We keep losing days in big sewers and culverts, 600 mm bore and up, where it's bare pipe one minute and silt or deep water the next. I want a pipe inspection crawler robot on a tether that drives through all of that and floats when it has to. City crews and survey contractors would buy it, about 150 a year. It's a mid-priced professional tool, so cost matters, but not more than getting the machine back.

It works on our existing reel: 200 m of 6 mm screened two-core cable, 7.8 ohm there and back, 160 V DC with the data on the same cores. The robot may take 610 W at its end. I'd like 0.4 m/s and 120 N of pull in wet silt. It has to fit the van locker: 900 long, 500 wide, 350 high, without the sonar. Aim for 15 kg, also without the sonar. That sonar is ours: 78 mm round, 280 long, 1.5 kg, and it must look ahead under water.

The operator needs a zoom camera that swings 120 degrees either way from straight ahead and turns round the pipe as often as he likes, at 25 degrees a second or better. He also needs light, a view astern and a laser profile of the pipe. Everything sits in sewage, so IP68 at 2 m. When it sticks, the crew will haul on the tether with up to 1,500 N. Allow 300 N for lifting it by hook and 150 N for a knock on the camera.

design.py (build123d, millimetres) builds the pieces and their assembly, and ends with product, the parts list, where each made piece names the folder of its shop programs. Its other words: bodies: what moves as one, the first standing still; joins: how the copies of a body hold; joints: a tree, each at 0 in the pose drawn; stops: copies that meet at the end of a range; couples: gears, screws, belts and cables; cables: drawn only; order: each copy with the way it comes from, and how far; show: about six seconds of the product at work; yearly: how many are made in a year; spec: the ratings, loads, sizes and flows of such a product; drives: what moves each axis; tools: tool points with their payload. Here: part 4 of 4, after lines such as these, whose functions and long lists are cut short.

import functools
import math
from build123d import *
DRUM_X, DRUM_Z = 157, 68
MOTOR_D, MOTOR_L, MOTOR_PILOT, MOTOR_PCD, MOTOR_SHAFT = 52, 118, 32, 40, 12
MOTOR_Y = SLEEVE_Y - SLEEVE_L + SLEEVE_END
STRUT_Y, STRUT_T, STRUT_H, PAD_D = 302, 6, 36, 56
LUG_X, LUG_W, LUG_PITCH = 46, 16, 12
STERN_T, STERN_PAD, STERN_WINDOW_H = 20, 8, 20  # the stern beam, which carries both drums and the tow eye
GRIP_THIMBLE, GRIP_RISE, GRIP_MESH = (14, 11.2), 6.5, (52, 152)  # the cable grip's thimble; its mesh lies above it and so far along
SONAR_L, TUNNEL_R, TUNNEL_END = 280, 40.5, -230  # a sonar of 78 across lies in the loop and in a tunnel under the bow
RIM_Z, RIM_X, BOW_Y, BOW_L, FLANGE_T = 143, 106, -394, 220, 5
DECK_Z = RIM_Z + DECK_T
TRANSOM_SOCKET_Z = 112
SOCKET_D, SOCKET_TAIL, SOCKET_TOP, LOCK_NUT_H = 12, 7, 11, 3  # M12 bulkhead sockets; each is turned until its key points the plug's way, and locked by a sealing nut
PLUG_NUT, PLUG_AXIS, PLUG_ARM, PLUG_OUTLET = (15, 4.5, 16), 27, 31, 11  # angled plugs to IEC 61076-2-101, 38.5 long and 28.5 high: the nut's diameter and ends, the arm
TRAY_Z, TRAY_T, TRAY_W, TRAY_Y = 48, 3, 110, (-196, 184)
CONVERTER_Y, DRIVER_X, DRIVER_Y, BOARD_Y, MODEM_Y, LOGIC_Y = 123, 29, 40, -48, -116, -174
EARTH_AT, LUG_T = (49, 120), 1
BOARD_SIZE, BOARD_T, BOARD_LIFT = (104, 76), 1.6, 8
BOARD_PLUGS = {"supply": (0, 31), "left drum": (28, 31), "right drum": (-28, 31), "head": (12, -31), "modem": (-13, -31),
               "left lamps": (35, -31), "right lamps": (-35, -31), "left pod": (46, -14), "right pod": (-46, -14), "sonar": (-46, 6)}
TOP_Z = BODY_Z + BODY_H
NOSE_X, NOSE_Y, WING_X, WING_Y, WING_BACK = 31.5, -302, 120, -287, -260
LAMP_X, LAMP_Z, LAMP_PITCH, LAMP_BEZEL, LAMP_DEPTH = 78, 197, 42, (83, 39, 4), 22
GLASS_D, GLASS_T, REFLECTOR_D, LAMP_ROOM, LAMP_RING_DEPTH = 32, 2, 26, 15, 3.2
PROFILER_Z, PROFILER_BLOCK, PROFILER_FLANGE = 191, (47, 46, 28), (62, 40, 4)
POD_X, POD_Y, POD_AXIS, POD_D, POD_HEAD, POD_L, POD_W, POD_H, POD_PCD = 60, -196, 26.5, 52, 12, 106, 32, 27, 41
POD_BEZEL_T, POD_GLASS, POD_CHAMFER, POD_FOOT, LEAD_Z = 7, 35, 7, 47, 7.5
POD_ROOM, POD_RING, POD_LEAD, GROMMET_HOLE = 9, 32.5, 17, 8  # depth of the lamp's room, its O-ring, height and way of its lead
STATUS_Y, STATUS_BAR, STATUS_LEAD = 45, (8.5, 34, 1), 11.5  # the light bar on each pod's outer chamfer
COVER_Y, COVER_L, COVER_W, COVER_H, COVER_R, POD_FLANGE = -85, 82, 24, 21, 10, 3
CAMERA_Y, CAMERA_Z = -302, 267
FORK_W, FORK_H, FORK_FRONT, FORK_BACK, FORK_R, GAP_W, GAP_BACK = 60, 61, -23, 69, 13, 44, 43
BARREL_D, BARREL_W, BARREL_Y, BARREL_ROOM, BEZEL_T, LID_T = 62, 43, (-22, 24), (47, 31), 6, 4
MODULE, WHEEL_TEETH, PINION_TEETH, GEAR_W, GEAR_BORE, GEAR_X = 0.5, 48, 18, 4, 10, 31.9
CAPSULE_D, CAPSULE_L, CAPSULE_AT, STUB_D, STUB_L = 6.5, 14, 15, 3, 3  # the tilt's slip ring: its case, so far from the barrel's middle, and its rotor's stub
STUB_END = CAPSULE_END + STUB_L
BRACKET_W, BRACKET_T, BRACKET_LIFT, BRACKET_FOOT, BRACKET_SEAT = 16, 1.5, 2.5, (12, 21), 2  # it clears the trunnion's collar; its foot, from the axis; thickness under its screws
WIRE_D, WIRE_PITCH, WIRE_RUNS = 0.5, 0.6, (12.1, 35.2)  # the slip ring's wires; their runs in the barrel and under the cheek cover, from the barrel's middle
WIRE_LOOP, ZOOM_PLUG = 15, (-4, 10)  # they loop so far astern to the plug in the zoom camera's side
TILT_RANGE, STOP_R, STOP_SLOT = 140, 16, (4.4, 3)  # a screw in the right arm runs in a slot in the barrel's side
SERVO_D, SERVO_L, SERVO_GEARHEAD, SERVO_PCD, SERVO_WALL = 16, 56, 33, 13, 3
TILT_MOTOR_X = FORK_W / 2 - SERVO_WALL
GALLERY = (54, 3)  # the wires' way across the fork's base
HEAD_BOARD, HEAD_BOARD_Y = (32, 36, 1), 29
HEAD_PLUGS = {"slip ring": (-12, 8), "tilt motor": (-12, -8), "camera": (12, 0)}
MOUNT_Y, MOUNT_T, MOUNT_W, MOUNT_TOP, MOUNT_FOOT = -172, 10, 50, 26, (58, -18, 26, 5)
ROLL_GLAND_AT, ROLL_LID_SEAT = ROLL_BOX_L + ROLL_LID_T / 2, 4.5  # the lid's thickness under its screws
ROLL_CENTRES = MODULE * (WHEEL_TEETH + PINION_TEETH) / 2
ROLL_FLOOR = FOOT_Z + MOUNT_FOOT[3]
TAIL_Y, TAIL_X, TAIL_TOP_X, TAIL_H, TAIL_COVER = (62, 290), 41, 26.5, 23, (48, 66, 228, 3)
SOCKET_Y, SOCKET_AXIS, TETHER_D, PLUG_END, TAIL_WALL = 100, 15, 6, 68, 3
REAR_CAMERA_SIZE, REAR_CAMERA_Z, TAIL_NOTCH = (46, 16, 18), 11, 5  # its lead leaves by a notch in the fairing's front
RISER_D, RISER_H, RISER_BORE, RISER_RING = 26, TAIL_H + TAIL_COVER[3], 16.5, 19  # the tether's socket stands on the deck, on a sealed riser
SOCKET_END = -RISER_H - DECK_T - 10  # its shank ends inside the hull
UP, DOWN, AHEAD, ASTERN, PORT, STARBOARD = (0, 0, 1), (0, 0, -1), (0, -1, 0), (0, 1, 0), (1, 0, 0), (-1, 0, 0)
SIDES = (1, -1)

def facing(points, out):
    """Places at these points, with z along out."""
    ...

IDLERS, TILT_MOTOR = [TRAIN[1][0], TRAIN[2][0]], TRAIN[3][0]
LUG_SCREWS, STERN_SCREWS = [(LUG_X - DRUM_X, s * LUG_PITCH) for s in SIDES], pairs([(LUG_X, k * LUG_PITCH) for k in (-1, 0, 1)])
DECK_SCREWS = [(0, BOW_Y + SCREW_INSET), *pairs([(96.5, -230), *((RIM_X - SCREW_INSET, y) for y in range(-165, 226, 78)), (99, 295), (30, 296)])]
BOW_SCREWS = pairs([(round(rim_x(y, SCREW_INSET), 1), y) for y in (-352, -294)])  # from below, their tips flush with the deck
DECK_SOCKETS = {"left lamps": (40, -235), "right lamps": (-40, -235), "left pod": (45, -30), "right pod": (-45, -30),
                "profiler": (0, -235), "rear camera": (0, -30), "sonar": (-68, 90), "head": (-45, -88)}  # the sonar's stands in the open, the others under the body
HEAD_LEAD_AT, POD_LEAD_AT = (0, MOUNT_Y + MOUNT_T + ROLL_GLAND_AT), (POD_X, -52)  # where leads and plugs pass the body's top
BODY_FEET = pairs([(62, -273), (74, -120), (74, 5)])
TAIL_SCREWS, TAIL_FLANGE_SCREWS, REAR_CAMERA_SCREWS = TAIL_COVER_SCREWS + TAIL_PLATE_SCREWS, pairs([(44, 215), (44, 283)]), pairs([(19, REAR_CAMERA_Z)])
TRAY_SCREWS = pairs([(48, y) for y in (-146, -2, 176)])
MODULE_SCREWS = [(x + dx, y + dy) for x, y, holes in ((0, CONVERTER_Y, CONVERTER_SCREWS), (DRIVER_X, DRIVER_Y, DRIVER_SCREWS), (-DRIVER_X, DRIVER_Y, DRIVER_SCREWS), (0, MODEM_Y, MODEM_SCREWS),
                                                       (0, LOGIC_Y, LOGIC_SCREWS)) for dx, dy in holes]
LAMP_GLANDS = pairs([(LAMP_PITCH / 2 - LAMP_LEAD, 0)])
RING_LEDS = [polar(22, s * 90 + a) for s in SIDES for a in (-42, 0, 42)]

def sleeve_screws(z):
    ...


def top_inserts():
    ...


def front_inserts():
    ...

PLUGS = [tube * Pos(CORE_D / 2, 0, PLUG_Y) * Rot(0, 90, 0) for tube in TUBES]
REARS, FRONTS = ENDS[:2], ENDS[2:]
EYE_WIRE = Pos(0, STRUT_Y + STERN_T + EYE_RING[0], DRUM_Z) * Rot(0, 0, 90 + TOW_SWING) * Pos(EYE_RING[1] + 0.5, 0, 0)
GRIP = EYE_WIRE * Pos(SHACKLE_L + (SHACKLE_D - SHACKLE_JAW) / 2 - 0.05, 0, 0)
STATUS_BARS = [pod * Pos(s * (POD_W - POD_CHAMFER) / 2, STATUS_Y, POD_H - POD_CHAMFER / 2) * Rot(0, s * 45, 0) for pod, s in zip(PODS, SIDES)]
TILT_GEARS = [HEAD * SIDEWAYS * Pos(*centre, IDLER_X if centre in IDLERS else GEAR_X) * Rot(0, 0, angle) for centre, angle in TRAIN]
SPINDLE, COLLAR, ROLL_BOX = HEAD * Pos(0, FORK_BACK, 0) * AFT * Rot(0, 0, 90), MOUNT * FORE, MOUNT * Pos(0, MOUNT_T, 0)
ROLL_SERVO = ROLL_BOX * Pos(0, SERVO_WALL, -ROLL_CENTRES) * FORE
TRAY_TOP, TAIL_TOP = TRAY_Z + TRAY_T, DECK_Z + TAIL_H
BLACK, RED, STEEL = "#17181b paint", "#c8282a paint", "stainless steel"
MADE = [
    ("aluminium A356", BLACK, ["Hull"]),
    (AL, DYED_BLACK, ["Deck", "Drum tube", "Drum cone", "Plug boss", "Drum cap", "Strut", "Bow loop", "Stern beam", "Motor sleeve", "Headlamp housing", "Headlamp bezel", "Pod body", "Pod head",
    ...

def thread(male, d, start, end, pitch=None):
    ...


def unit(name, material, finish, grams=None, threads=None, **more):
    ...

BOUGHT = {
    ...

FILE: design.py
    "Vent screw": unit("knurled thumb screw DIN 464 M4x5", "stainless steel 303", STEEL, threads=[thread(True, 4, [0, 0, 0], [0, 0, -5])]),
    "Deck eye": unit("collar eye screw M6x8, eye 10 mm", "stainless steel 316", STEEL, threads=[thread(True, 6, [0, 0, 0], [0, 0, -8])]),
    "Tether socket": unit("right-angle bulkhead socket M16x1 with long shank, 2 poles and screen 250 V 10 A, IP68", "stainless steel 316", STEEL, 65,
                          [thread(True, 16, [0, 0, SOCKET_END + 15], [0, 0, SOCKET_END]), thread(True, 16, [0, 12, SOCKET_AXIS], [0, 24, SOCKET_AXIS])]),
    "Tether plug": unit("keyed tether plug M16x1, 2 poles and screen 250 V 10 A, IP68", "stainless steel 316", STEEL, 45, [thread(False, 16, [0, 0, 14], [0, 0, 24])])}


def one(name, *numbers):
    return [f"{name}-{n}" for n in numbers or (1,)]


def run(name, count, batch=1):
    """The copies of a piece, in batches of count."""
    return one(name, *range(count * (batch - 1) + 1, count * batch + 1))


def put(names, way=None, travel=30):
    return {"put": [names] if isinstance(names, str) else names, **({"from": list(way), "travel": travel} if way else {})}


def each(names, way, travel=30):
    return [put(name, way, travel) for name in names]


def group(name, *steps):
    return {"group": name, "steps": list(steps)}


def way_of(place):
    return tuple(Plane(place).z_dir)


def bearing(name, k):
    return one(f"{name} bearing outer ring", k) + one(f"{name} bearing inner ring", k)


HANDS = {1: "Left", 2: "Right"}


def drum_copies(k):
    ends = (k, k + 2)
    return [*one("Drum tube", k), *one("Drum cone", *ends), *run(f"{HANDS[k]} mid flight", 2), *run(f"{HANDS[k]} end flight", 4), *one("Motor well", k), *one("Bulkhead", k), *one("Plug boss", k), *one("Plug washer", k), *one("Test plug", k),
            *one("Drum cap", *ends), *one("Cap O-ring", *ends), *run("Cap screw", 6, k), *run("Cap screw", 6, k + 2), *one("Drum seal", k, k + 2, k + 4, k + 6), *one("Drum bearing outer ring", *ends),
            *one("Bearing circlip", *ends), *one("Drive shaft", k), *one("Drive hub", k), *one("Hub set screw", k), *run("Drive dog", 3, k), *run("Drive bush", 3, k)]


def drum_joins(k):
    """The well is TIG-welded to the bulkhead on the bench, and to the rear cone through its mouth. Cones, flights and boss are welded to the tube, and the
    bulkhead's rim through the tube's wall, dressed flush. Then the cap's seat, the well and the bulkhead's pilot hole are bored in one set-up.
    The bearings' outer rings turn and are pressed in; the inner rings slide on."""
    tube, hand = f"Drum tube-{k}", HANDS[k]
    joins = [[name, tube, "weld"] for name in (*one("Drum cone", k, k + 2), *run(f"{hand} mid flight", 2), *run(f"{hand} end flight", 4), f"Bulkhead-{k}", f"Plug boss-{k}")]
    joins += [[f"{hand} end flight-{n}", f"Drum cone-{k + 2 * (n > 2)}", "weld"] for n in range(1, 5)]
    joins += [[f"Motor well-{k}", name, "weld"] for name in (f"Drum cone-{k}", f"Bulkhead-{k}")] + [[f"Axle circlip-{k}", f"Rear axle-{k}", "snap"]]
    for end in (k, k + 2):
        joins += [[name, f"Drum cap-{end}", "press"] for name in (*one("Drum seal", end, end + 4), f"Drum bearing outer ring-{end}")]
        joins += [[f"Bearing circlip-{end}", f"Drum cap-{end}", "snap"]]
    return joins


def drum_steps(k):
    hand, outboard, inboard = HANDS[k], (PORT, STARBOARD)[k - 1], (STARBOARD, PORT)[k - 1]
    cap = lambda end, out, within: group(f"cap {end}", put(f"Drum cap-{end}"), put(bearing("Drum", end), within), put(f"Bearing circlip-{end}", within), *each(one("Drum seal", end, end + 4), out), put(f"Cap O-ring-{end}", within))
    plug = way_of(PLUGS[k - 1])
    return [
        group(f"drum {k}",
              put(f"Drum tube-{k}"), group(f"well {k}", put(f"Motor well-{k}"), put(f"Bulkhead-{k}", AHEAD), put(f"Drum cone-{k}", ASTERN, 90)), put(f"@well {k}", ASTERN, 150), put(f"Drum cone-{k + 2}", AHEAD),
              put(run(f"{hand} mid flight", 2), AHEAD, 400), put(run(f"{hand} end flight", 2), ASTERN, 210), put(run(f"{hand} end flight", 2, 2), AHEAD, 210),
              *each([f"Plug boss-{k}", f"Plug washer-{k}", f"Test plug-{k}"], plug),
              group(f"drive {k}",
                    put(f"Rear axle-{k}"), cap(k, ASTERN, AHEAD), put(f"@cap {k}", AHEAD, 60), put(f"Axle circlip-{k}", AHEAD), {"put": [f"Axle key-{k}"], "path": [[4 * outboard[0], 0, 0], [0, -30, 0]]},
                    put(f"Motor adapter-{k}", AHEAD), put(f"Adapter set screw-{k}", inboard), put(f"Motor socket-{k}", ASTERN), put(f"Lock nut-{k}", ASTERN),
                    group(f"motor {k}",
                          put(f"Motor sleeve-{k}"), put(one("Drive motor", k) + one("Drive shaft", k), ASTERN, 180), put(run("Motor screw", 4, k), AHEAD),
                          group(f"hub {k}", put(f"Drive hub-{k}"), put(run("Drive bush", 3, k), AHEAD), put(run("Drive dog", 3, k), AHEAD)), put(f"@hub {k}", AHEAD, 40), put(f"Hub set screw-{k}", inboard)),
                    put(f"@motor {k}", AHEAD),
                    *(put(screw, way_of(REARS[k - 1] * facing([point], out)[0]), 15) for screw, (point, out) in zip(run("Sleeve screw", 4, k), sleeve_screws(0)))),
              put(f"@drive {k}", ASTERN, 230), put(run("Cap screw", 6, k), ASTERN),
              group(f"bow end {k}", put(f"Front axle-{k}"), cap(k + 2, AHEAD, ASTERN), put(f"@cap {k + 2}", ASTERN, 45)), put(f"@bow end {k}", AHEAD, 40), put(run("Cap screw", 6, k + 2), AHEAD)),
        {"put": [f"@drum {k}"], "path": [[0, -20, 0], [120 * outboard[0], 0, 0]]}, put(run("Rear axle screw", 4, k), ASTERN),
        put(f"Strut-{k}", AHEAD), put(run("Axle screw", 4, k) + run("Strut screw", 2, k), AHEAD), put(one("Motor plug", k, k + 2), ASTERN),
        put(f"Tail dome-{k}", ASTERN), put(run("Dome screw", 4, k), ASTERN, 60), put(f"Nose dome-{k}", AHEAD), put(run("Dome screw", 4, k + 2), AHEAD, 60)]


def lamp_steps(k):
    return [
        group(f"headlamp {k}",
              put(f"Headlamp housing-{k}"), put(run("Lamp gland", 2, k), ASTERN), *(put(run(name, 2, k), AHEAD) for name in ("Headlamp LED", "Reflector", "Lamp O-ring", "Lamp glass")),
              put(f"Headlamp bezel-{k}", AHEAD), put(run("Lamp housing screw", 2, k), AHEAD)),
        put(f"@headlamp {k}", AHEAD, 50), put(run("Lamp screw", 4, k), AHEAD),
        group(f"pod {k}",
              put(f"Pod body-{k}"), put(f"Lead grommet-{k}", ASTERN), put(f"Pod head-{k}", AHEAD), put(run("Pod head screw", 2, k), AHEAD),
              *each([f"{name}-{k}" for name in ("Pod grommet", "Pod LEDs", "Pod reflector", "Pod O-ring", "Pod glass", "Pod bezel")], AHEAD), put(run("Pod bezel screw", 3, k), AHEAD),
              put(f"Light bar-{k}", way_of(STATUS_BARS[k - 1]))),
        put(f"@pod {k}", UP), put(run("Pod screw", 8, k), UP, 50),
        put(f"LED driver-{k}", UP), group(f"cover {k}", put(f"Driver cover-{k}"), put(f"Lead grommet-{k + 2}", AHEAD)), put(f"@cover {k}", UP), put(run("Driver cover screw", 6, k), UP)]


ARMS = ((1, PORT), (2, STARBOARD))
# The barrel goes into the fork empty and open at the front. The right trunnion brings its slip ring, wires first; their crimped contacts are clipped into the plugs
# once they are through barrel and bracket. The camera is plugged in ahead of the barrel, then slid home.
HEAD_STEPS = group(
    "head",
    put("Fork-1"), *(put(names, way) for k, way in ARMS for names in (f"Tilt seal-{k}", f"Back-up ring-{k}", bearing("Tilt", k))),
    group("barrel", put("Barrel-1"), put("Home magnet-1", STARBOARD), put("Barrel seal-2", ASTERN), put("Barrel lid-1", ASTERN), put(run("Lid screw", 4), ASTERN)), put("@barrel", AHEAD, 70),
    *(step for (k, way), name, inward, inside in zip(ARMS, ("Gear", "Wire"), (-4, 4), ([], [put(["Tilt slip ring-1", "Tilt slip ring rotor-1"], STARBOARD)])) for step in (
        group(f"trunnion {k}", put(f"{name} trunnion-1"), *inside, put(f"Trunnion O-ring-{k}", (inward / 4, 0, 0))), put(f"@trunnion {k}", way),
        {"put": [f"Trunnion circlip-{k}"], "path": [[inward, 0, 0], [0, -45, 0]]})),
    put("Stop seal-1", STARBOARD), put("Stop screw-1", STARBOARD), put("Zoom camera-1", AHEAD, 60), put(run("Zoom screw", 2), AHEAD, 50), put("Barrel seal-1", AHEAD),
    group("bezel", put("Camera bezel-1"), put("Camera window-1", ASTERN), put("Window heater-1", ASTERN), put(run("Ring LED", 6), ASTERN)), put("@bezel", AHEAD), put(run("Bezel screw", 4), AHEAD),
    put(["Tilt motor-1", "Tilt motor shaft-1"], STARBOARD, 80), put(run("Servo screw", 2), PORT), put(run("Idler pin", 2), PORT),
    *each(["Slip clutch-1", "Drive gear-1", *run("Idler gear", 2), "Pinion-1", "Cheek seal-1"], PORT),
    group("gear cover", put("Cheek cover-1"), put(bearing("Pinion", 1), STARBOARD)), put("@gear cover", PORT), put(run("Cheek screw", 7), PORT),
    group("rotor bracket", put("Rotor bracket-1"), put("Tilt rotor sleeve-1", PORT)), put("@rotor bracket", STARBOARD), put(run("Bracket screw", 2), STARBOARD),
    put(run("Board spacer", 2), STARBOARD), put("Head board-1", STARBOARD), put(run("Head board screw", 2), STARBOARD),
    put(run("Valve seal", 2, 2), UP), put(["Relief valve-1", "Fill valve-1"], UP), put("Spindle O-ring-1", ASTERN), put("Spindle-1", ASTERN), put(run("Spindle screw", 4), ASTERN))
# The right cover goes on last, when the slip ring's lead has been drawn through the spindle and plugged into the head board.
CAMERA_STEPS = group(
    "camera",
    put("Camera mount-1"), put(run("Roll dowel", 2), ASTERN), put(bearing("Pinion", 2), ASTERN), put("Collar O-ring-1", AHEAD),
    group("collar", put("Collar-1"), put(bearing("Roll", 1), ASTERN), put(bearing("Roll", 2), AHEAD), *each(run("Roll seal", 2), AHEAD), put("Vent washer-1", UP), put("Vent screw-1", UP)),
    put("@collar", AHEAD), put(run("Collar screw", 6), AHEAD, 60),
    HEAD_STEPS, put("@head", AHEAD, 80), *each(["Spindle circlip-1", "Slip clutch-2", "Drive gear-2", "Rotor sleeve-1"], ASTERN),
    group("roll drive",
          put("Roll housing-1"), put(["Roll motor-1", "Roll motor shaft-1"], ASTERN, 80), put(run("Servo screw", 2, 2), AHEAD), put("Pinion-2", AHEAD), put(["Slip ring-1", "Slip ring rotor-1"], ASTERN, 80),
          put("Roll housing seal-1", AHEAD), put("Roll housing seal-2", ASTERN)),
    put("@roll drive", ASTERN, 40), group("roll lid", put("Roll lid-1"), put("Roll gland-1", DOWN)), put("@roll lid", ASTERN), put(run("Roll housing screw", 4), ASTERN, 90),
    put("Cheek seal-2", STARBOARD), put("Cheek cover-2", STARBOARD), put(run("Cheek screw", 7, 2), STARBOARD))
# All wiring inside the hull ends at sockets, and is done before the deck is screwed down. Each socket is turned to its plug's way before its nut is locked.
# The plugs of lamps, pods, profiler and head go in on their leads through the shell's openings, the rear camera's through the tray's; all are mated before body and domes go over them.
TOW_WAY = tuple(Plane(GRIP).x_dir)

ORDER = [
    put("Hull-1"), put(run("Motor socket", 2, 2), ASTERN), put(run("Lock nut", 2, 2), ASTERN),
    group("electrics",
          put("Tray-1"), put(run("Standoff", 4), DOWN), put(["Power converter-1", *run("Motor driver", 2), "Modem-1", "Logic converter-1"], UP), put(run("Module screw", len(MODULE_SCREWS)), UP),
          put("Earth lug-1", UP), put("Earth screw-1", UP), put("Controller board-1", UP), put(run("Board screw", 4), UP)),
    put("@electrics", UP, 110), put(run("Tray screw", len(TRAY_SCREWS)), UP, 110), put("Hull seal-1", UP),
    group("deck",
          put("Deck-1"), put([*run("Lamp socket", 4), *run("Data socket", 3), "Head socket-1"], UP), put(run("Lock nut", 12)[4:], UP), put("Socket cap-1", UP),
          *each(["Riser O-ring-1", "Socket riser-1", "Riser O-ring-2"], UP), put("Tether socket-1", UP, 50), put("Socket nut-1", DOWN),
          put("Lifting bail-1", UP), put(run("Bail seal", 2), DOWN), put(run("Bail screw", 2), DOWN),
          put(run("Valve seal", 2), UP), put(["Deck valve-1", "Valve lever-1"], UP), put("Hull relief valve-1", UP), put("Eye seal-1", UP), put("Deck eye-1", UP)),
    put("@deck", UP), put(run("Deck screw", len(DECK_SCREWS)), UP), put(run("Bow screw", len(BOW_SCREWS)), DOWN),
    put("Stern beam-1", ASTERN), put(run("Stern screw", len(STERN_SCREWS)), ASTERN), put("Tow eye-1", ASTERN),
    *drum_steps(1), *drum_steps(2), group("loop", put("Bow loop-1"), put("Sonar screw-1", DOWN, 15)), put("@loop", AHEAD, 20), put(run("Loop screw", 2), AHEAD),
    group("body tray", put("Body tray-1"), put(run("Rail insert", 4), UP)), put("@body tray", UP), put(run("Foot screw", len(BODY_FEET)), UP, 40),
    put("Heat pad-1", UP), group("tail", put("Tail fairing-1"), {"put": ["Rear camera-1"], "path": [[0, -4.2, 0], [0, 0, -30]]}, put(run("Rear camera screw", 2), ASTERN)), put("@tail", UP, 60),
    put(run("Tail flange screw", len(TAIL_FLANGE_SCREWS)), UP), put(["Tail cover-1", "Tail plate-1"], UP, 40), put(run("Tail screw", len(TAIL_SCREWS)), UP, 50),
    put([*run("Lamp plug", 4), *run("Data plug", 2), "Head plug-1"], UP),
    group("body",
          put("Body shell-1"), put(run("Top insert", sum(map(len, top_inserts()))), UP), put(run("Front insert", len(front_inserts())), AHEAD), *lamp_steps(1), *lamp_steps(2),
          group("profiler", put("Profiler housing-1"), put("Laser profiler-1", ASTERN, 60)), put("@profiler", AHEAD), put(run("Profiler screw", 4), AHEAD, 40),
          CAMERA_STEPS, put("@camera", UP, 60), put(run("Mount screw", 4), UP, 80)),
    put("@body", UP, 60), put(run("Rail screw", 4), UP, 40),
    # The shackle turns about a point that lets its inner ear pass the eye's wire.
    {**put("Shackle-1", UP, 40), "turn": {"at": list((EYE_WIRE * Pos(-0.5, 0, 0.5)).position), "axis": list(Plane(GRIP).y_dir), "angle": 90}}, put("Cable grip-1", TOW_WAY), put("Shackle pin-1", UP), put("Tether plug-1", ASTERN)]


def cable(d, finish, body, *corners_, shift=(0, 0, 0)):
    """A cable along straight runs; each corner is a bend of a little over three diameters."""
    points = [Vector(*p) + Vector(shift) for p in corners_]
    ways = [(b - a).normalized() for a, b in zip(points, points[1:])]
    through = [(points[0], ways[0])]
    for corner, before, after in zip(points[1:], ways, ways[1:]):
        reach = 3.05 * d * math.tan(math.radians(before.get_angle(after)) / 2)
        through += [(corner - before * reach, before), (corner + after * reach, after)]
    through.append((points[-1], ways[-1]))
    return {"d": d, "finish": finish, "through": [[body, [round(v, 2) for v in p], [round(v, 3) for v in way]] for p, way in through]}


def plug(name, dx=0):
    return BOARD_PLUGS[name][0] + dx, BOARD_Y + BOARD_PLUGS[name][1], TRAY_Z + BOARD_LIFT + BOARD_T


def under_deck(start, name, low=110, dx=0, loop=60, high=130):
    """From a unit in the hull to a deck socket, in a loop that lets the deck be lifted."""
    (x, y, _), (socket_x, socket_y) = start, DECK_SOCKETS[name]
    far = max(y, socket_y) + loop
    return start, (x, y, low), (x, far, low), (socket_x + dx, far, high), (socket_x + dx, socket_y, high), (socket_x + dx, socket_y, RIM_Z)


def to_sonar(x, low, dx):
    """Along the hull's side and back to the sonar's socket."""
    socket_x, socket_y = DECK_SOCKETS["sonar"]
    return (x, socket_y + 50, low), (socket_x + dx, socket_y + 50, 130), (socket_x + dx, socket_y, 130), (socket_x + dx, socket_y, RIM_Z)


def over_deck(name, back, top, dx=0):
    """From a deck plug, so far astern and up: the loop that lets the body be lifted and unplugged."""
    x, y = DECK_SOCKETS[name]
    return (x + dx, y + PLUG_ARM, PLUG_Z), (x + dx, y + back, PLUG_Z), (x + dx, y + back, top)


def hop(start, end, z):
    """From the top of one unit over to the top of another."""
    return start, (*start[:2], z), (*end[:2], z), end


CONVERTER_TOP, DRIVER_TOP, MODEM_TOP, LOGIC_TOP = TRAY_TOP + 25, TRAY_TOP + 21, TRAY_TOP + 17, TRAY_TOP + 14
IN_HEAD, PLUG_Z, TRANSOM_RUN, AXLE_RUN = (0, CAMERA_Y, CAMERA_Z), DECK_Z + PLUG_AXIS, STRUT_Y + PLUG_AXIS, STRUT_Y + STERN_PAD + PLUG_AXIS
HEAD_SOCKET = DECK_SOCKETS["head"]
TETHER = [(0, SOCKET_Y + PLUG_END, TAIL_TOP + TAIL_COVER[3] + SOCKET_AXIS), (13, 189, 196), (48, 185, 200), (80, 164, 198), (120, 137, 192), (156, 128, 185), (184, 153, 182), (205, 217, 182), (221, 296, 185), (221, 352, 190), (200, 374, 195),
          (168, 356, 191), (124, 332, 166), (84, 346, 146), (44, 358, 128), *(tuple((GRIP * Pos(x, 0, z)).position) for x, z in ((-15, 36), (20, 15), *((x, GRIP_RISE) for x in GRIP_MESH))), (-215, 440, 55)]
TETHER_WAYS = [ASTERN, *(tuple((Vector(*c) - Vector(*a)).normalized()) for a, c in zip(TETHER, TETHER[2:])), (-0.4, 0.8, -0.45)]
TETHER_WAYS[-3:-1] = TOW_WAY, TOW_WAY  # straight through the grip
LEADS = ((1, "red plastic"), (-1, "black plastic"))
CAMERA_WIRES = ("red", "black", "brown", "yellow", "grey", "green", "white", "orange", "white")  # 12 V, ground, heater, two LED strings and two Ethernet pairs
CAMERA_LEADS = []
for k, colour in enumerate(CAMERA_WIRES):  # each ends on both sides of the tilt's slip ring, so none bends or twists; the pairs' lay is left out
    y, z, pin = WIRE_PITCH * (k % 3 - 1), WIRE_PITCH * (k // 3 - 1), k - len(CAMERA_WIRES) // 2
    inner, outer = -WIRE_RUNS[0] - y, -WIRE_RUNS[1] + y
    CAMERA_LEADS += [
        cable(WIRE_D, f"{colour} plastic", "fork", (-34, HEAD_BOARD_Y - HEAD_PLUGS["camera"][0], pin), (outer, BRACKET_W / 2, pin), (outer, y, z), (-STUB_END, y, z), shift=IN_HEAD),
        cable(WIRE_D, f"{colour} plastic", "barrel", (-CAPSULE_AT, y, z), (inner, y, z), (inner, WIRE_LOOP - z, z), (inner, WIRE_LOOP - z, ZOOM_PLUG[1] - z), (-11, ZOOM_PLUG[0], ZOOM_PLUG[1] - pin), shift=IN_HEAD)]

# Rails. Tether: 160 V DC, isolated and monitored, from the reel, whose stop button cuts it and so all drives. It also carries the data.
#   With every load at its limit the converters give 555 W and take 610 W: over 200 m of 2 x 1 mm2 (7.8 ohm), 120 V at 5.1 A arrive.
#   A mesh grip on it is shackled to the tow eye and takes all its pull; the loop from the grip to the plug stays slack.
#   It runs from the socket's shank, inside the hull, to both converters and the modem; its screen is earthed on a screw of its own on the tray, which lies on bare bosses of the hull.
#   48 V, 12.5 A, from the power converter: the two motor drivers, each held to 5 A from the rail and 8.5 A in the windings.
#   24 V, 3.1 A, from the logic converter, so that stalled drums cannot darken the robot: the controller board, 2.2 A. Each wet branch leaves it through a very fast fuse:
#     headlamps 0.5 A, pods 0.75 A, sonar 0.75 A. A short melts one in 3 ms, and a diode and 470 uF carry the 12 V step-down, which has a 1.5 A fuse, for 4 ms.
#     If a lesser fault makes the rail sag, the controller switches lamps and pods off, which frees 2.2 A for the sonar's fuse.
#   12 V, 2 A, from the controller board: the modem (whose limited ports feed profiler and rear camera), the roll motor and, through a 1 A fuse and the slip ring, the head board.
#   3.3 V on each board: microcontroller, encoders, pressure and tilt sensors.
# Drum motors, their Hall sensors and thermistors: from a transom socket by a 6 mm lead with two plugs to the socket in the hollow axle. Phases and Halls end at the driver, the thermistor at the controller board,
#   which also reads each driver's current and fault outputs. It turns the current down from 100 C in the winding and drops the enable line at 120 C, as its watchdog does;
#   the driver's own I2t limit goes back from 8.5 A to the rated 3.85 A after 10 s.
#   At the rated torque a motor and its gearhead lose 44 W. They cross 0.5 mm of air to the well, and go by cone and bulkhead to the wet wall: 1.1 K/W, so the case runs 50 K above the water.
# Headlamps and pod drivers: low-side switches on the controller board, through the deck's sockets; each light bar hangs on its pod's driver. Roll motor and encoder: bridge on the controller board.
# Tilt motor and encoder: bridge on the head board. Zoom camera, ring LEDs and window heater: head board, 0.4 A in all, through nine ways of the slip ring in the right trunnion. Video, scans and sonar go to the modem's switch.
#   Both bridges hold their motor to 92 mA, which is 0.39 N m at the gearhead; the controllers read that current and stop an axis that stays over the rated 75 mA.
# The tilt finds its zero by the magnet in the barrel, and checks it at each pass; the roll, from the camera's gravity sensor and the hull's. Neither is driven on to a stop.
# The rear camera's 5 W go through its pad into the deck: 3 K/W.
# Each sheathed cable is drawn as one strand, whatever its cores, and ends at its plug's place
CABLES = [
    {"d": TETHER_D, "finish": "#1e8fe0 plastic", "through": [["frame", list(p), list(way)] for p, way in zip(TETHER, TETHER_WAYS)]},
    cable(6, "black rubber", "frame", (0, SOCKET_Y, DECK_Z + RISER_H + SOCKET_END), (0, SOCKET_Y, 108), (12, 230, 108), (-28, 230, 108), (-28, 150, 108), (-28, 150, CONVERTER_TOP)),
    cable(2, "#7fb63a plastic", "frame", *hop((30, EARTH_AT[1] + 9, CONVERTER_TOP), (EARTH_AT[0], EARTH_AT[1] + 9, TRAY_TOP + LUG_T), 93)),
    cable(3, "grey plastic", "frame", *hop((-14, 90, CONVERTER_TOP), (-19, MODEM_Y, MODEM_TOP), 94)),
    cable(3, "red plastic", "frame", *hop((-6, 90, CONVERTER_TOP), (-10, LOGIC_Y, LOGIC_TOP), 120)),
    cable(3, "red plastic", "frame", *hop((14, LOGIC_Y, LOGIC_TOP), plug("supply"), 116)),
    cable(3, "grey plastic", "frame", *hop(plug("modem"), (-13, MODEM_Y + 12, MODEM_TOP), 88)),
    cable(3, "black rubber", "frame", *under_deck((4, MODEM_Y - 14, MODEM_TOP), "profiler", 101)),
    cable(3, "black rubber", "frame", *over_deck("profiler", 55, 200), (0, -245, 200), (0, -268, PROFILER_Z), (0, NOSE_Y, PROFILER_Z)),
    cable(3, "black rubber", "frame", *under_deck((22, MODEM_Y, MODEM_TOP), "rear camera")),
    cable(3, "black rubber", "frame", *over_deck("rear camera", 41, DECK_Z + 2), (0, 72, DECK_Z + 2), (27, 97, DECK_Z + 2), (27, 232, DECK_Z + 2), (18, 254, DECK_Z + REAR_CAMERA_Z),
          (18, TAIL_Y[1] - TAIL_WALL - REAR_CAMERA_SIZE[2], DECK_Z + REAR_CAMERA_Z)),
    cable(3, "grey plastic", "frame", (-32, MODEM_Y - 14, MODEM_TOP), (-32, MODEM_Y - 14, 96), (-59, MODEM_Y - 14, 96), *to_sonar(-59, 96, -2)),
    cable(3, "red plastic", "frame", plug("sonar"), (*plug("sonar")[:2], 90), (-54, -10, 90), *to_sonar(-54, 90, 2)),
    cable(4, "black rubber", "frame", *under_deck(plug("head"), "head", 100, -2, 40)),
    cable(3, "grey plastic", "frame", *under_deck((-6, MODEM_Y + 4, MODEM_TOP), "head", 108, 2, 25)),
    cable(6, "black rubber", "frame", (HEAD_SOCKET[0], HEAD_SOCKET[1] - PLUG_ARM, PLUG_Z), (HEAD_SOCKET[0], -138, PLUG_Z), (40, -138, PLUG_Z), (40, HEAD_LEAD_AT[1], PLUG_Z), (*HEAD_LEAD_AT, PLUG_Z),
          (*HEAD_LEAD_AT, CAMERA_Z + ROLL_FLOOR + 12)),
    cable(3, "black rubber", "frame", (0, ROLL_GLAND_AT, ROLL_FLOOR + 12), (0, ROLL_GLAND_AT, 0), (0, 22, 0), shift=ROLL_BOX.position),
    cable(2, "red plastic", "frame", (2, ROLL_GLAND_AT, ROLL_FLOOR + 12), (2, ROLL_GLAND_AT, -ROLL_CENTRES), (2, SERVO_WALL + SERVO_L, -ROLL_CENTRES), shift=ROLL_BOX.position),
    cable(2, "grey plastic", "fork", (0, MOUNT_Y + MOUNT_T - 5.5 - CAMERA_Y, 0), (0, FORK_BACK - 6, 0), (0, *GALLERY), (-34, *GALLERY), (-34, HEAD_BOARD_Y + 14, 7), shift=IN_HEAD),
    cable(1.5, "red plastic", "fork", (-34, HEAD_BOARD_Y + 12, -8), (-34, *TILT_MOTOR), (TILT_MOTOR_X - SERVO_L, *TILT_MOTOR), shift=IN_HEAD),
    *CAMERA_LEADS,
    *(cable(0.6, colour, "barrel", (s * 11, -6, 0), (s * 14, -12, 0), (s * 14, BARREL_Y[0] + 0.3, 0), shift=IN_HEAD) for s, colour in LEADS)]
for s in SIDES:  # the ring LEDs hang in two strings of three
    string = [(x, BARREL_Y[0], z) for x, z in RING_LEDS if z * s > 0]
    CABLES += [cable(0.6, colour, "barrel", (0.7 * x, -6, s * 15), (0.7 * x, -6, s * 18), (0.97 * x, -17, z), (0.97 * x, y, z), shift=IN_HEAD) for (x, y, z), (_, colour) in zip(string[::2], LEADS)]
    CABLES += [cable(0.6, "red plastic", "barrel", *((0.92 * x, y + back, 0.97 * z) for (x, y, z), back in ((a, 0), (a, 3), (b, 3), (b, 0))), shift=IN_HEAD) for a, b in zip(string, string[1:])]
for s, side in ((1, "left"), (-1, "right")):
    CABLES += [
        cable(5, "red plastic", "frame", *hop((s * 24, 92, CONVERTER_TOP), (s * 24, DRIVER_Y + 18, DRIVER_TOP), 100)),
        cable(3, "grey plastic", "frame", *hop(plug(f"{side} drum"), (s * 28, DRIVER_Y - 18, DRIVER_TOP), 90)),
        cable(6, "black rubber", "frame", (s * LUG_X, DRIVER_Y, DRIVER_TOP), (s * LUG_X, DRIVER_Y, TRANSOM_SOCKET_Z), (s * LUG_X, STRUT_Y - SOCKET_TAIL, TRANSOM_SOCKET_Z)),
        cable(2, "white plastic", "frame", plug(f"{side} drum", 7), (*plug(f"{side} drum", 7)[:2], 104), (s * 36, 20, 104), (s * 38, 240, 104), (s * (LUG_X - 4), 265, TRANSOM_SOCKET_Z),
              (s * (LUG_X - 4), STRUT_Y - SOCKET_TAIL, TRANSOM_SOCKET_Z)),
        cable(6, "black rubber", "frame", (s * (LUG_X + PLUG_ARM), TRANSOM_RUN, TRANSOM_SOCKET_Z), (s * 89, TRANSOM_RUN, TRANSOM_SOCKET_Z), (s * 114, AXLE_RUN, DRUM_Z), (s * (DRUM_X - PLUG_ARM), AXLE_RUN, DRUM_Z)),
        cable(6, "black rubber", "frame", (s * DRUM_X, STRUT_Y + STERN_PAD - SOCKET_TAIL, DRUM_Z), (s * DRUM_X, MOTOR_Y + MOTOR_L, DRUM_Z)),
        cable(3, "black rubber", "frame", *under_deck(plug(f"{side} pod"), f"{side} pod", 104)),
        cable(3, "black rubber", "frame", *over_deck(f"{side} pod", 41, 200), (s * 12, DECK_SOCKETS[f"{side} pod"][1] + 41, 200), (s * 12, POD_LEAD_AT[1], 200), (s * POD_X, POD_LEAD_AT[1], 200), (s * POD_X, POD_LEAD_AT[1], TOP_Z)),
        cable(3, "black rubber", "frame", (0, COVER_Y + 8, LEAD_Z), (0, POD_Y + 70, LEAD_Z), (0, POD_Y + 35, POD_LEAD), (0, POD_Y + POD_ROOM, POD_LEAD), shift=(s * POD_X, 0, TOP_Z)),
        *(cable(0.8, colour, "frame", (2 * way, COVER_Y + 8 - POD_Y, LEAD_Z), (2 * way, 80, LEAD_Z), (s * STATUS_LEAD, 60, LEAD_Z + 0.5 * way), (s * STATUS_LEAD, STATUS_Y + 0.5 * way, LEAD_Z + 0.5 * way),
                (s * STATUS_LEAD, STATUS_Y + 0.5 * way, POD_H - 2.5), shift=(s * POD_X, POD_Y, TOP_Z)) for way, colour in LEADS),
        cable(3, "black rubber", "frame", *under_deck(plug(f"{side} lamps"), f"{side} lamps", 100, 0, 50, 120)),
        *(cable(3, "black rubber", "frame", *over_deck(f"{side} lamps", 65, LAMP_Z, s * way * 1.7), (s * (44 + way * 2), -205, LAMP_Z), (s * (LAMP_X + x), y, LAMP_Z), (s * (LAMP_X + x), WING_Y + LAMP_ROOM, LAMP_Z))
          for way, (x, _), y in zip(SIDES, LAMP_GLANDS, (-244, -240)))]

BODIES = {
    "frame": ["Hull-1"], "left drum": drum_copies(1), "right drum": drum_copies(2),
    "fork": ["Fork-1", "Spindle-1", "Spindle O-ring-1", *run("Spindle screw", 4), "Spindle circlip-1", "Drive gear-2", "Slip clutch-2", "Slip ring rotor-1", "Rotor sleeve-1", *run("Roll bearing inner ring", 2),
             "Relief valve-1", "Fill valve-1", *run("Valve seal", 2, 2), "Stop seal-1", "Stop screw-1", "Tilt motor-1", *run("Servo screw", 2), *run("Idler pin", 2), "Pinion bearing outer ring-1",
             *run("Tilt seal", 2), *run("Back-up ring", 2), *run("Tilt bearing outer ring", 2), "Head board-1", *run("Board spacer", 2), *run("Head board screw", 2),
             "Tilt slip ring rotor-1", "Tilt rotor sleeve-1", "Rotor bracket-1", *run("Bracket screw", 2), *run("Cheek seal", 2), *run("Cheek cover", 2), *run("Cheek screw", 14)],
    "barrel": ["Barrel-1", "Home magnet-1", *run("Barrel seal", 2), "Camera bezel-1", "Camera window-1", "Window heater-1", *run("Ring LED", 6), *run("Bezel screw", 4), "Barrel lid-1", *run("Lid screw", 4), "Zoom camera-1",
               *run("Zoom screw", 2), "Gear trunnion-1", "Wire trunnion-1", "Tilt slip ring-1", *run("Trunnion O-ring", 2), *run("Trunnion circlip", 2), *run("Tilt bearing inner ring", 2), "Drive gear-1", "Slip clutch-1"],
    "first idler": ["Idler gear-1"], "second idler": ["Idler gear-2"],
    "tilt pinion": ["Pinion-1", "Tilt motor shaft-1", "Pinion bearing inner ring-1"], "roll pinion": ["Pinion-2", "Roll motor shaft-1", "Pinion bearing inner ring-2"]}
JOINS = [
    *drum_joins(1), *drum_joins(2),
    *([name, "Tray-1", "press"] for name in run("Standoff", 4)),  # clinched
    *([name, "Body tray-1", "press"] for name in run("Rail insert", 4)),  # the inserts are melted in, here and below
    *([name, "Body shell-1", "press"] for name in run("Top insert", sum(map(len, top_inserts()))) + run("Front insert", len(front_inserts()))),
    *([f"{a}-{k}", f"{b}-{k}", how] for k in (1, 2) for a, b, how in (("Pod grommet", "Pod head", "press"), ("Pod LEDs", "Pod head", "glue"), ("Pod reflector", "Pod LEDs", "glue"),
                                                                     ("Light bar", "Pod body", "glue"))),
    *([f"Lead grommet-{k + n}", f"{name}-{k}", "press"] for k in (1, 2) for n, name in ((0, "Pod body"), (2, "Driver cover"))),
    *([name, "Collar-1", "press"] for name in (*run("Roll bearing outer ring", 2), *run("Roll seal", 2))),
    ["Rotor sleeve-1", "Spindle-1", "press"], ["Home magnet-1", "Barrel-1", "glue"], ["Heat pad-1", "Deck-1", "glue"],
    ["Shackle-1", "Tow eye-1", "linked"],
    *([name, "Camera mount-1", "press"] for name in (*run("Roll dowel", 2), "Pinion bearing outer ring-2")), ["Pinion bearing outer ring-1", "Cheek cover-1", "press"],
    ["Spindle circlip-1", "Spindle-1", "snap"], ["Slip ring-1", "Roll housing-1", "glue"], ["Slip ring rotor-1", "Rotor sleeve-1", "press"],
    *([name, "Fork-1", "press"] for name in (*run("Tilt bearing outer ring", 2), *run("Idler pin", 2))),
    ["Trunnion circlip-1", "Gear trunnion-1", "snap"], ["Trunnion circlip-2", "Wire trunnion-1", "snap"],
    ["Tilt slip ring-1", "Wire trunnion-1", "glue"],  # two-part epoxy
    ["Tilt slip ring rotor-1", "Tilt rotor sleeve-1", "press"], ["Tilt rotor sleeve-1", "Rotor bracket-1", "press"],
    *([f"Slip clutch-{k}", name, "press"] for k, shaft in ((1, "Gear trunnion-1"), (2, "Spindle-1")) for name in (shaft, f"Drive gear-{k}")),
    # Flats carry the pinions' torque; retaining compound keeps them on.
    ["Pinion-1", "Tilt motor shaft-1", "glue"], ["Pinion-2", "Roll motor shaft-1", "glue"],
    *([f"Headlamp LED-{n}", f"Headlamp housing-{(n + 1) // 2}", "glue"] for n in range(1, 5)),  # thermal adhesive
    *([f"Reflector-{n}", f"Headlamp LED-{n}", "glue"] for n in range(1, 5)),
    *([name, "Camera bezel-1", "glue"] for name in ("Camera window-1", *run("Ring LED", 6))), ["Window heater-1", "Camera window-1", "glue"]]


def hinge(name, on, at, axis, moves=None, **more):
    return {"name": name, "type": "hinge", "on": on, "moves": moves or name, "at": list(at), "axis": list(axis), **more}


REDUCTION = WHEEL_TEETH / PINION_TEETH
product = {
    "name": "Twin-screw sewer inspection robot", "yearly": 150,
    "pieces": {**{name: {"folder": name.lower().replace(" ", "_"), "material": material, "finish": finish} for material, finish, names in MADE for name in names}, **BOUGHT},
    "bodies": BODIES, "joins": JOINS,
    # The controller keeps the tilt 5 degrees short of its stops.
    "joints": [
        hinge("left drum", "frame", (DRUM_X, 0, DRUM_Z), ASTERN), hinge("right drum", "frame", (-DRUM_X, 0, DRUM_Z), ASTERN),
        hinge("camera roll", "frame", (0, MOUNT_Y, CAMERA_Z), ASTERN, "fork"), hinge("camera tilt", "fork", IN_HEAD, PORT, "barrel", range=[-TILT_RANGE, TILT_RANGE]),
        *(hinge(name, "fork", place.position, PORT) for name, place in zip(("first idler", "second idler", "tilt pinion"), TILT_GEARS[1:])),
        hinge("roll pinion", "frame", ROLL_SERVO.position, ASTERN)],
    "stops": [{"joint": "camera tilt", "at": s * TILT_RANGE, "between": ["Barrel-1", "Stop screw-1"]} for s in SIDES],
    "couples": [
        {"follows": "first idler", "drive": "camera tilt", "ratio": -1, "between": ["Idler gear-1", "Drive gear-1"]},
        {"follows": "second idler", "drive": "first idler", "ratio": -1, "between": ["Idler gear-2", "Idler gear-1"]},
        {"follows": "tilt pinion", "drive": "second idler", "ratio": -REDUCTION, "between": ["Pinion-1", "Idler gear-2"]},
        {"follows": "roll pinion", "drive": "camera roll", "ratio": -REDUCTION, "between": ["Pinion-2", "Drive gear-2"]}],
    # Drums: 0.34 N m at 4200 rpm, and 0.75 at 8.5 A, through 26:1 at 83%. Head: the gearheads' 0.3 N m at 14 rpm through 48:18. The current limits and the clutches set the peaks:
    # a clutch that slips puts 0.36 N m on the roll's gearhead and 0.4 on the tilt's, which bear 0.45 for moments.
    "drives": [
        *({"joint": f"{HANDS[k].lower()} drum", "by": one("Drive motor", k) + one("Drive shaft", k), "rated": 7, "peak": 16, "speed": 950, "brake": False} for k in HANDS),
        {"joint": "camera roll", "by": ["Roll motor-1", "Roll motor shaft-1"], "rated": 0.6, "peak": 0.8, "speed": 30, "brake": False},
        {"joint": "camera tilt", "by": ["Tilt motor-1", "Tilt motor shaft-1"], "rated": 0.5, "peak": 0.78, "speed": 30, "brake": False}],
    "tools": [{"on": "Camera bezel-1", "at": [0, CAMERA_Y + BARREL_Y[0] - BEZEL_T, CAMERA_Z], "payload_kg": 0}, {"on": "Bow loop-1", "at": [0, TUNNEL_END - SONAR_L / 2, DRUM_Z], "payload_kg": 1.5}],
    "cables": CABLES, "order": ORDER,
    "show": [
        {"light": True, "seconds": 0.5},
        {"move": {"left drum": 720, "right drum": -720}, "seconds": 2, "steady": True},
        {"move": {"left drum": 1080, "right drum": -1080, "camera tilt": -90}, "seconds": 1, "steady": True},
        {"move": {"left drum": 1800, "right drum": -1800, "camera roll": 360}, "seconds": 2.5, "steady": True},
        {"move": {"left drum": 2160, "right drum": -1440, "camera tilt": 60}, "seconds": 1.2},
        {"move": {"camera tilt": 0}, "seconds": 0.8}],
    # Hull and drums displace 21.3 litres up to the deck: it floats with the drums' tops just clear, and rights itself from 60 degrees.
    # It is 761 long without the tether's grip.
    "spec": {"grams": 15000, "size": [450, 808, None], "volts": 160, "watts": 610, "ip": 68, "hot": {"Window heater-1": 35},
             "loads": [{"on": "Tow eye-1", "newtons": 1500, "way": list(ASTERN)}, {"on": "Lifting bail-1", "newtons": 300, "way": list(UP)},
                       {"on": "Fork-1", "newtons": 150}, {"in": "Hull-1", "bar": 0.5}]}}
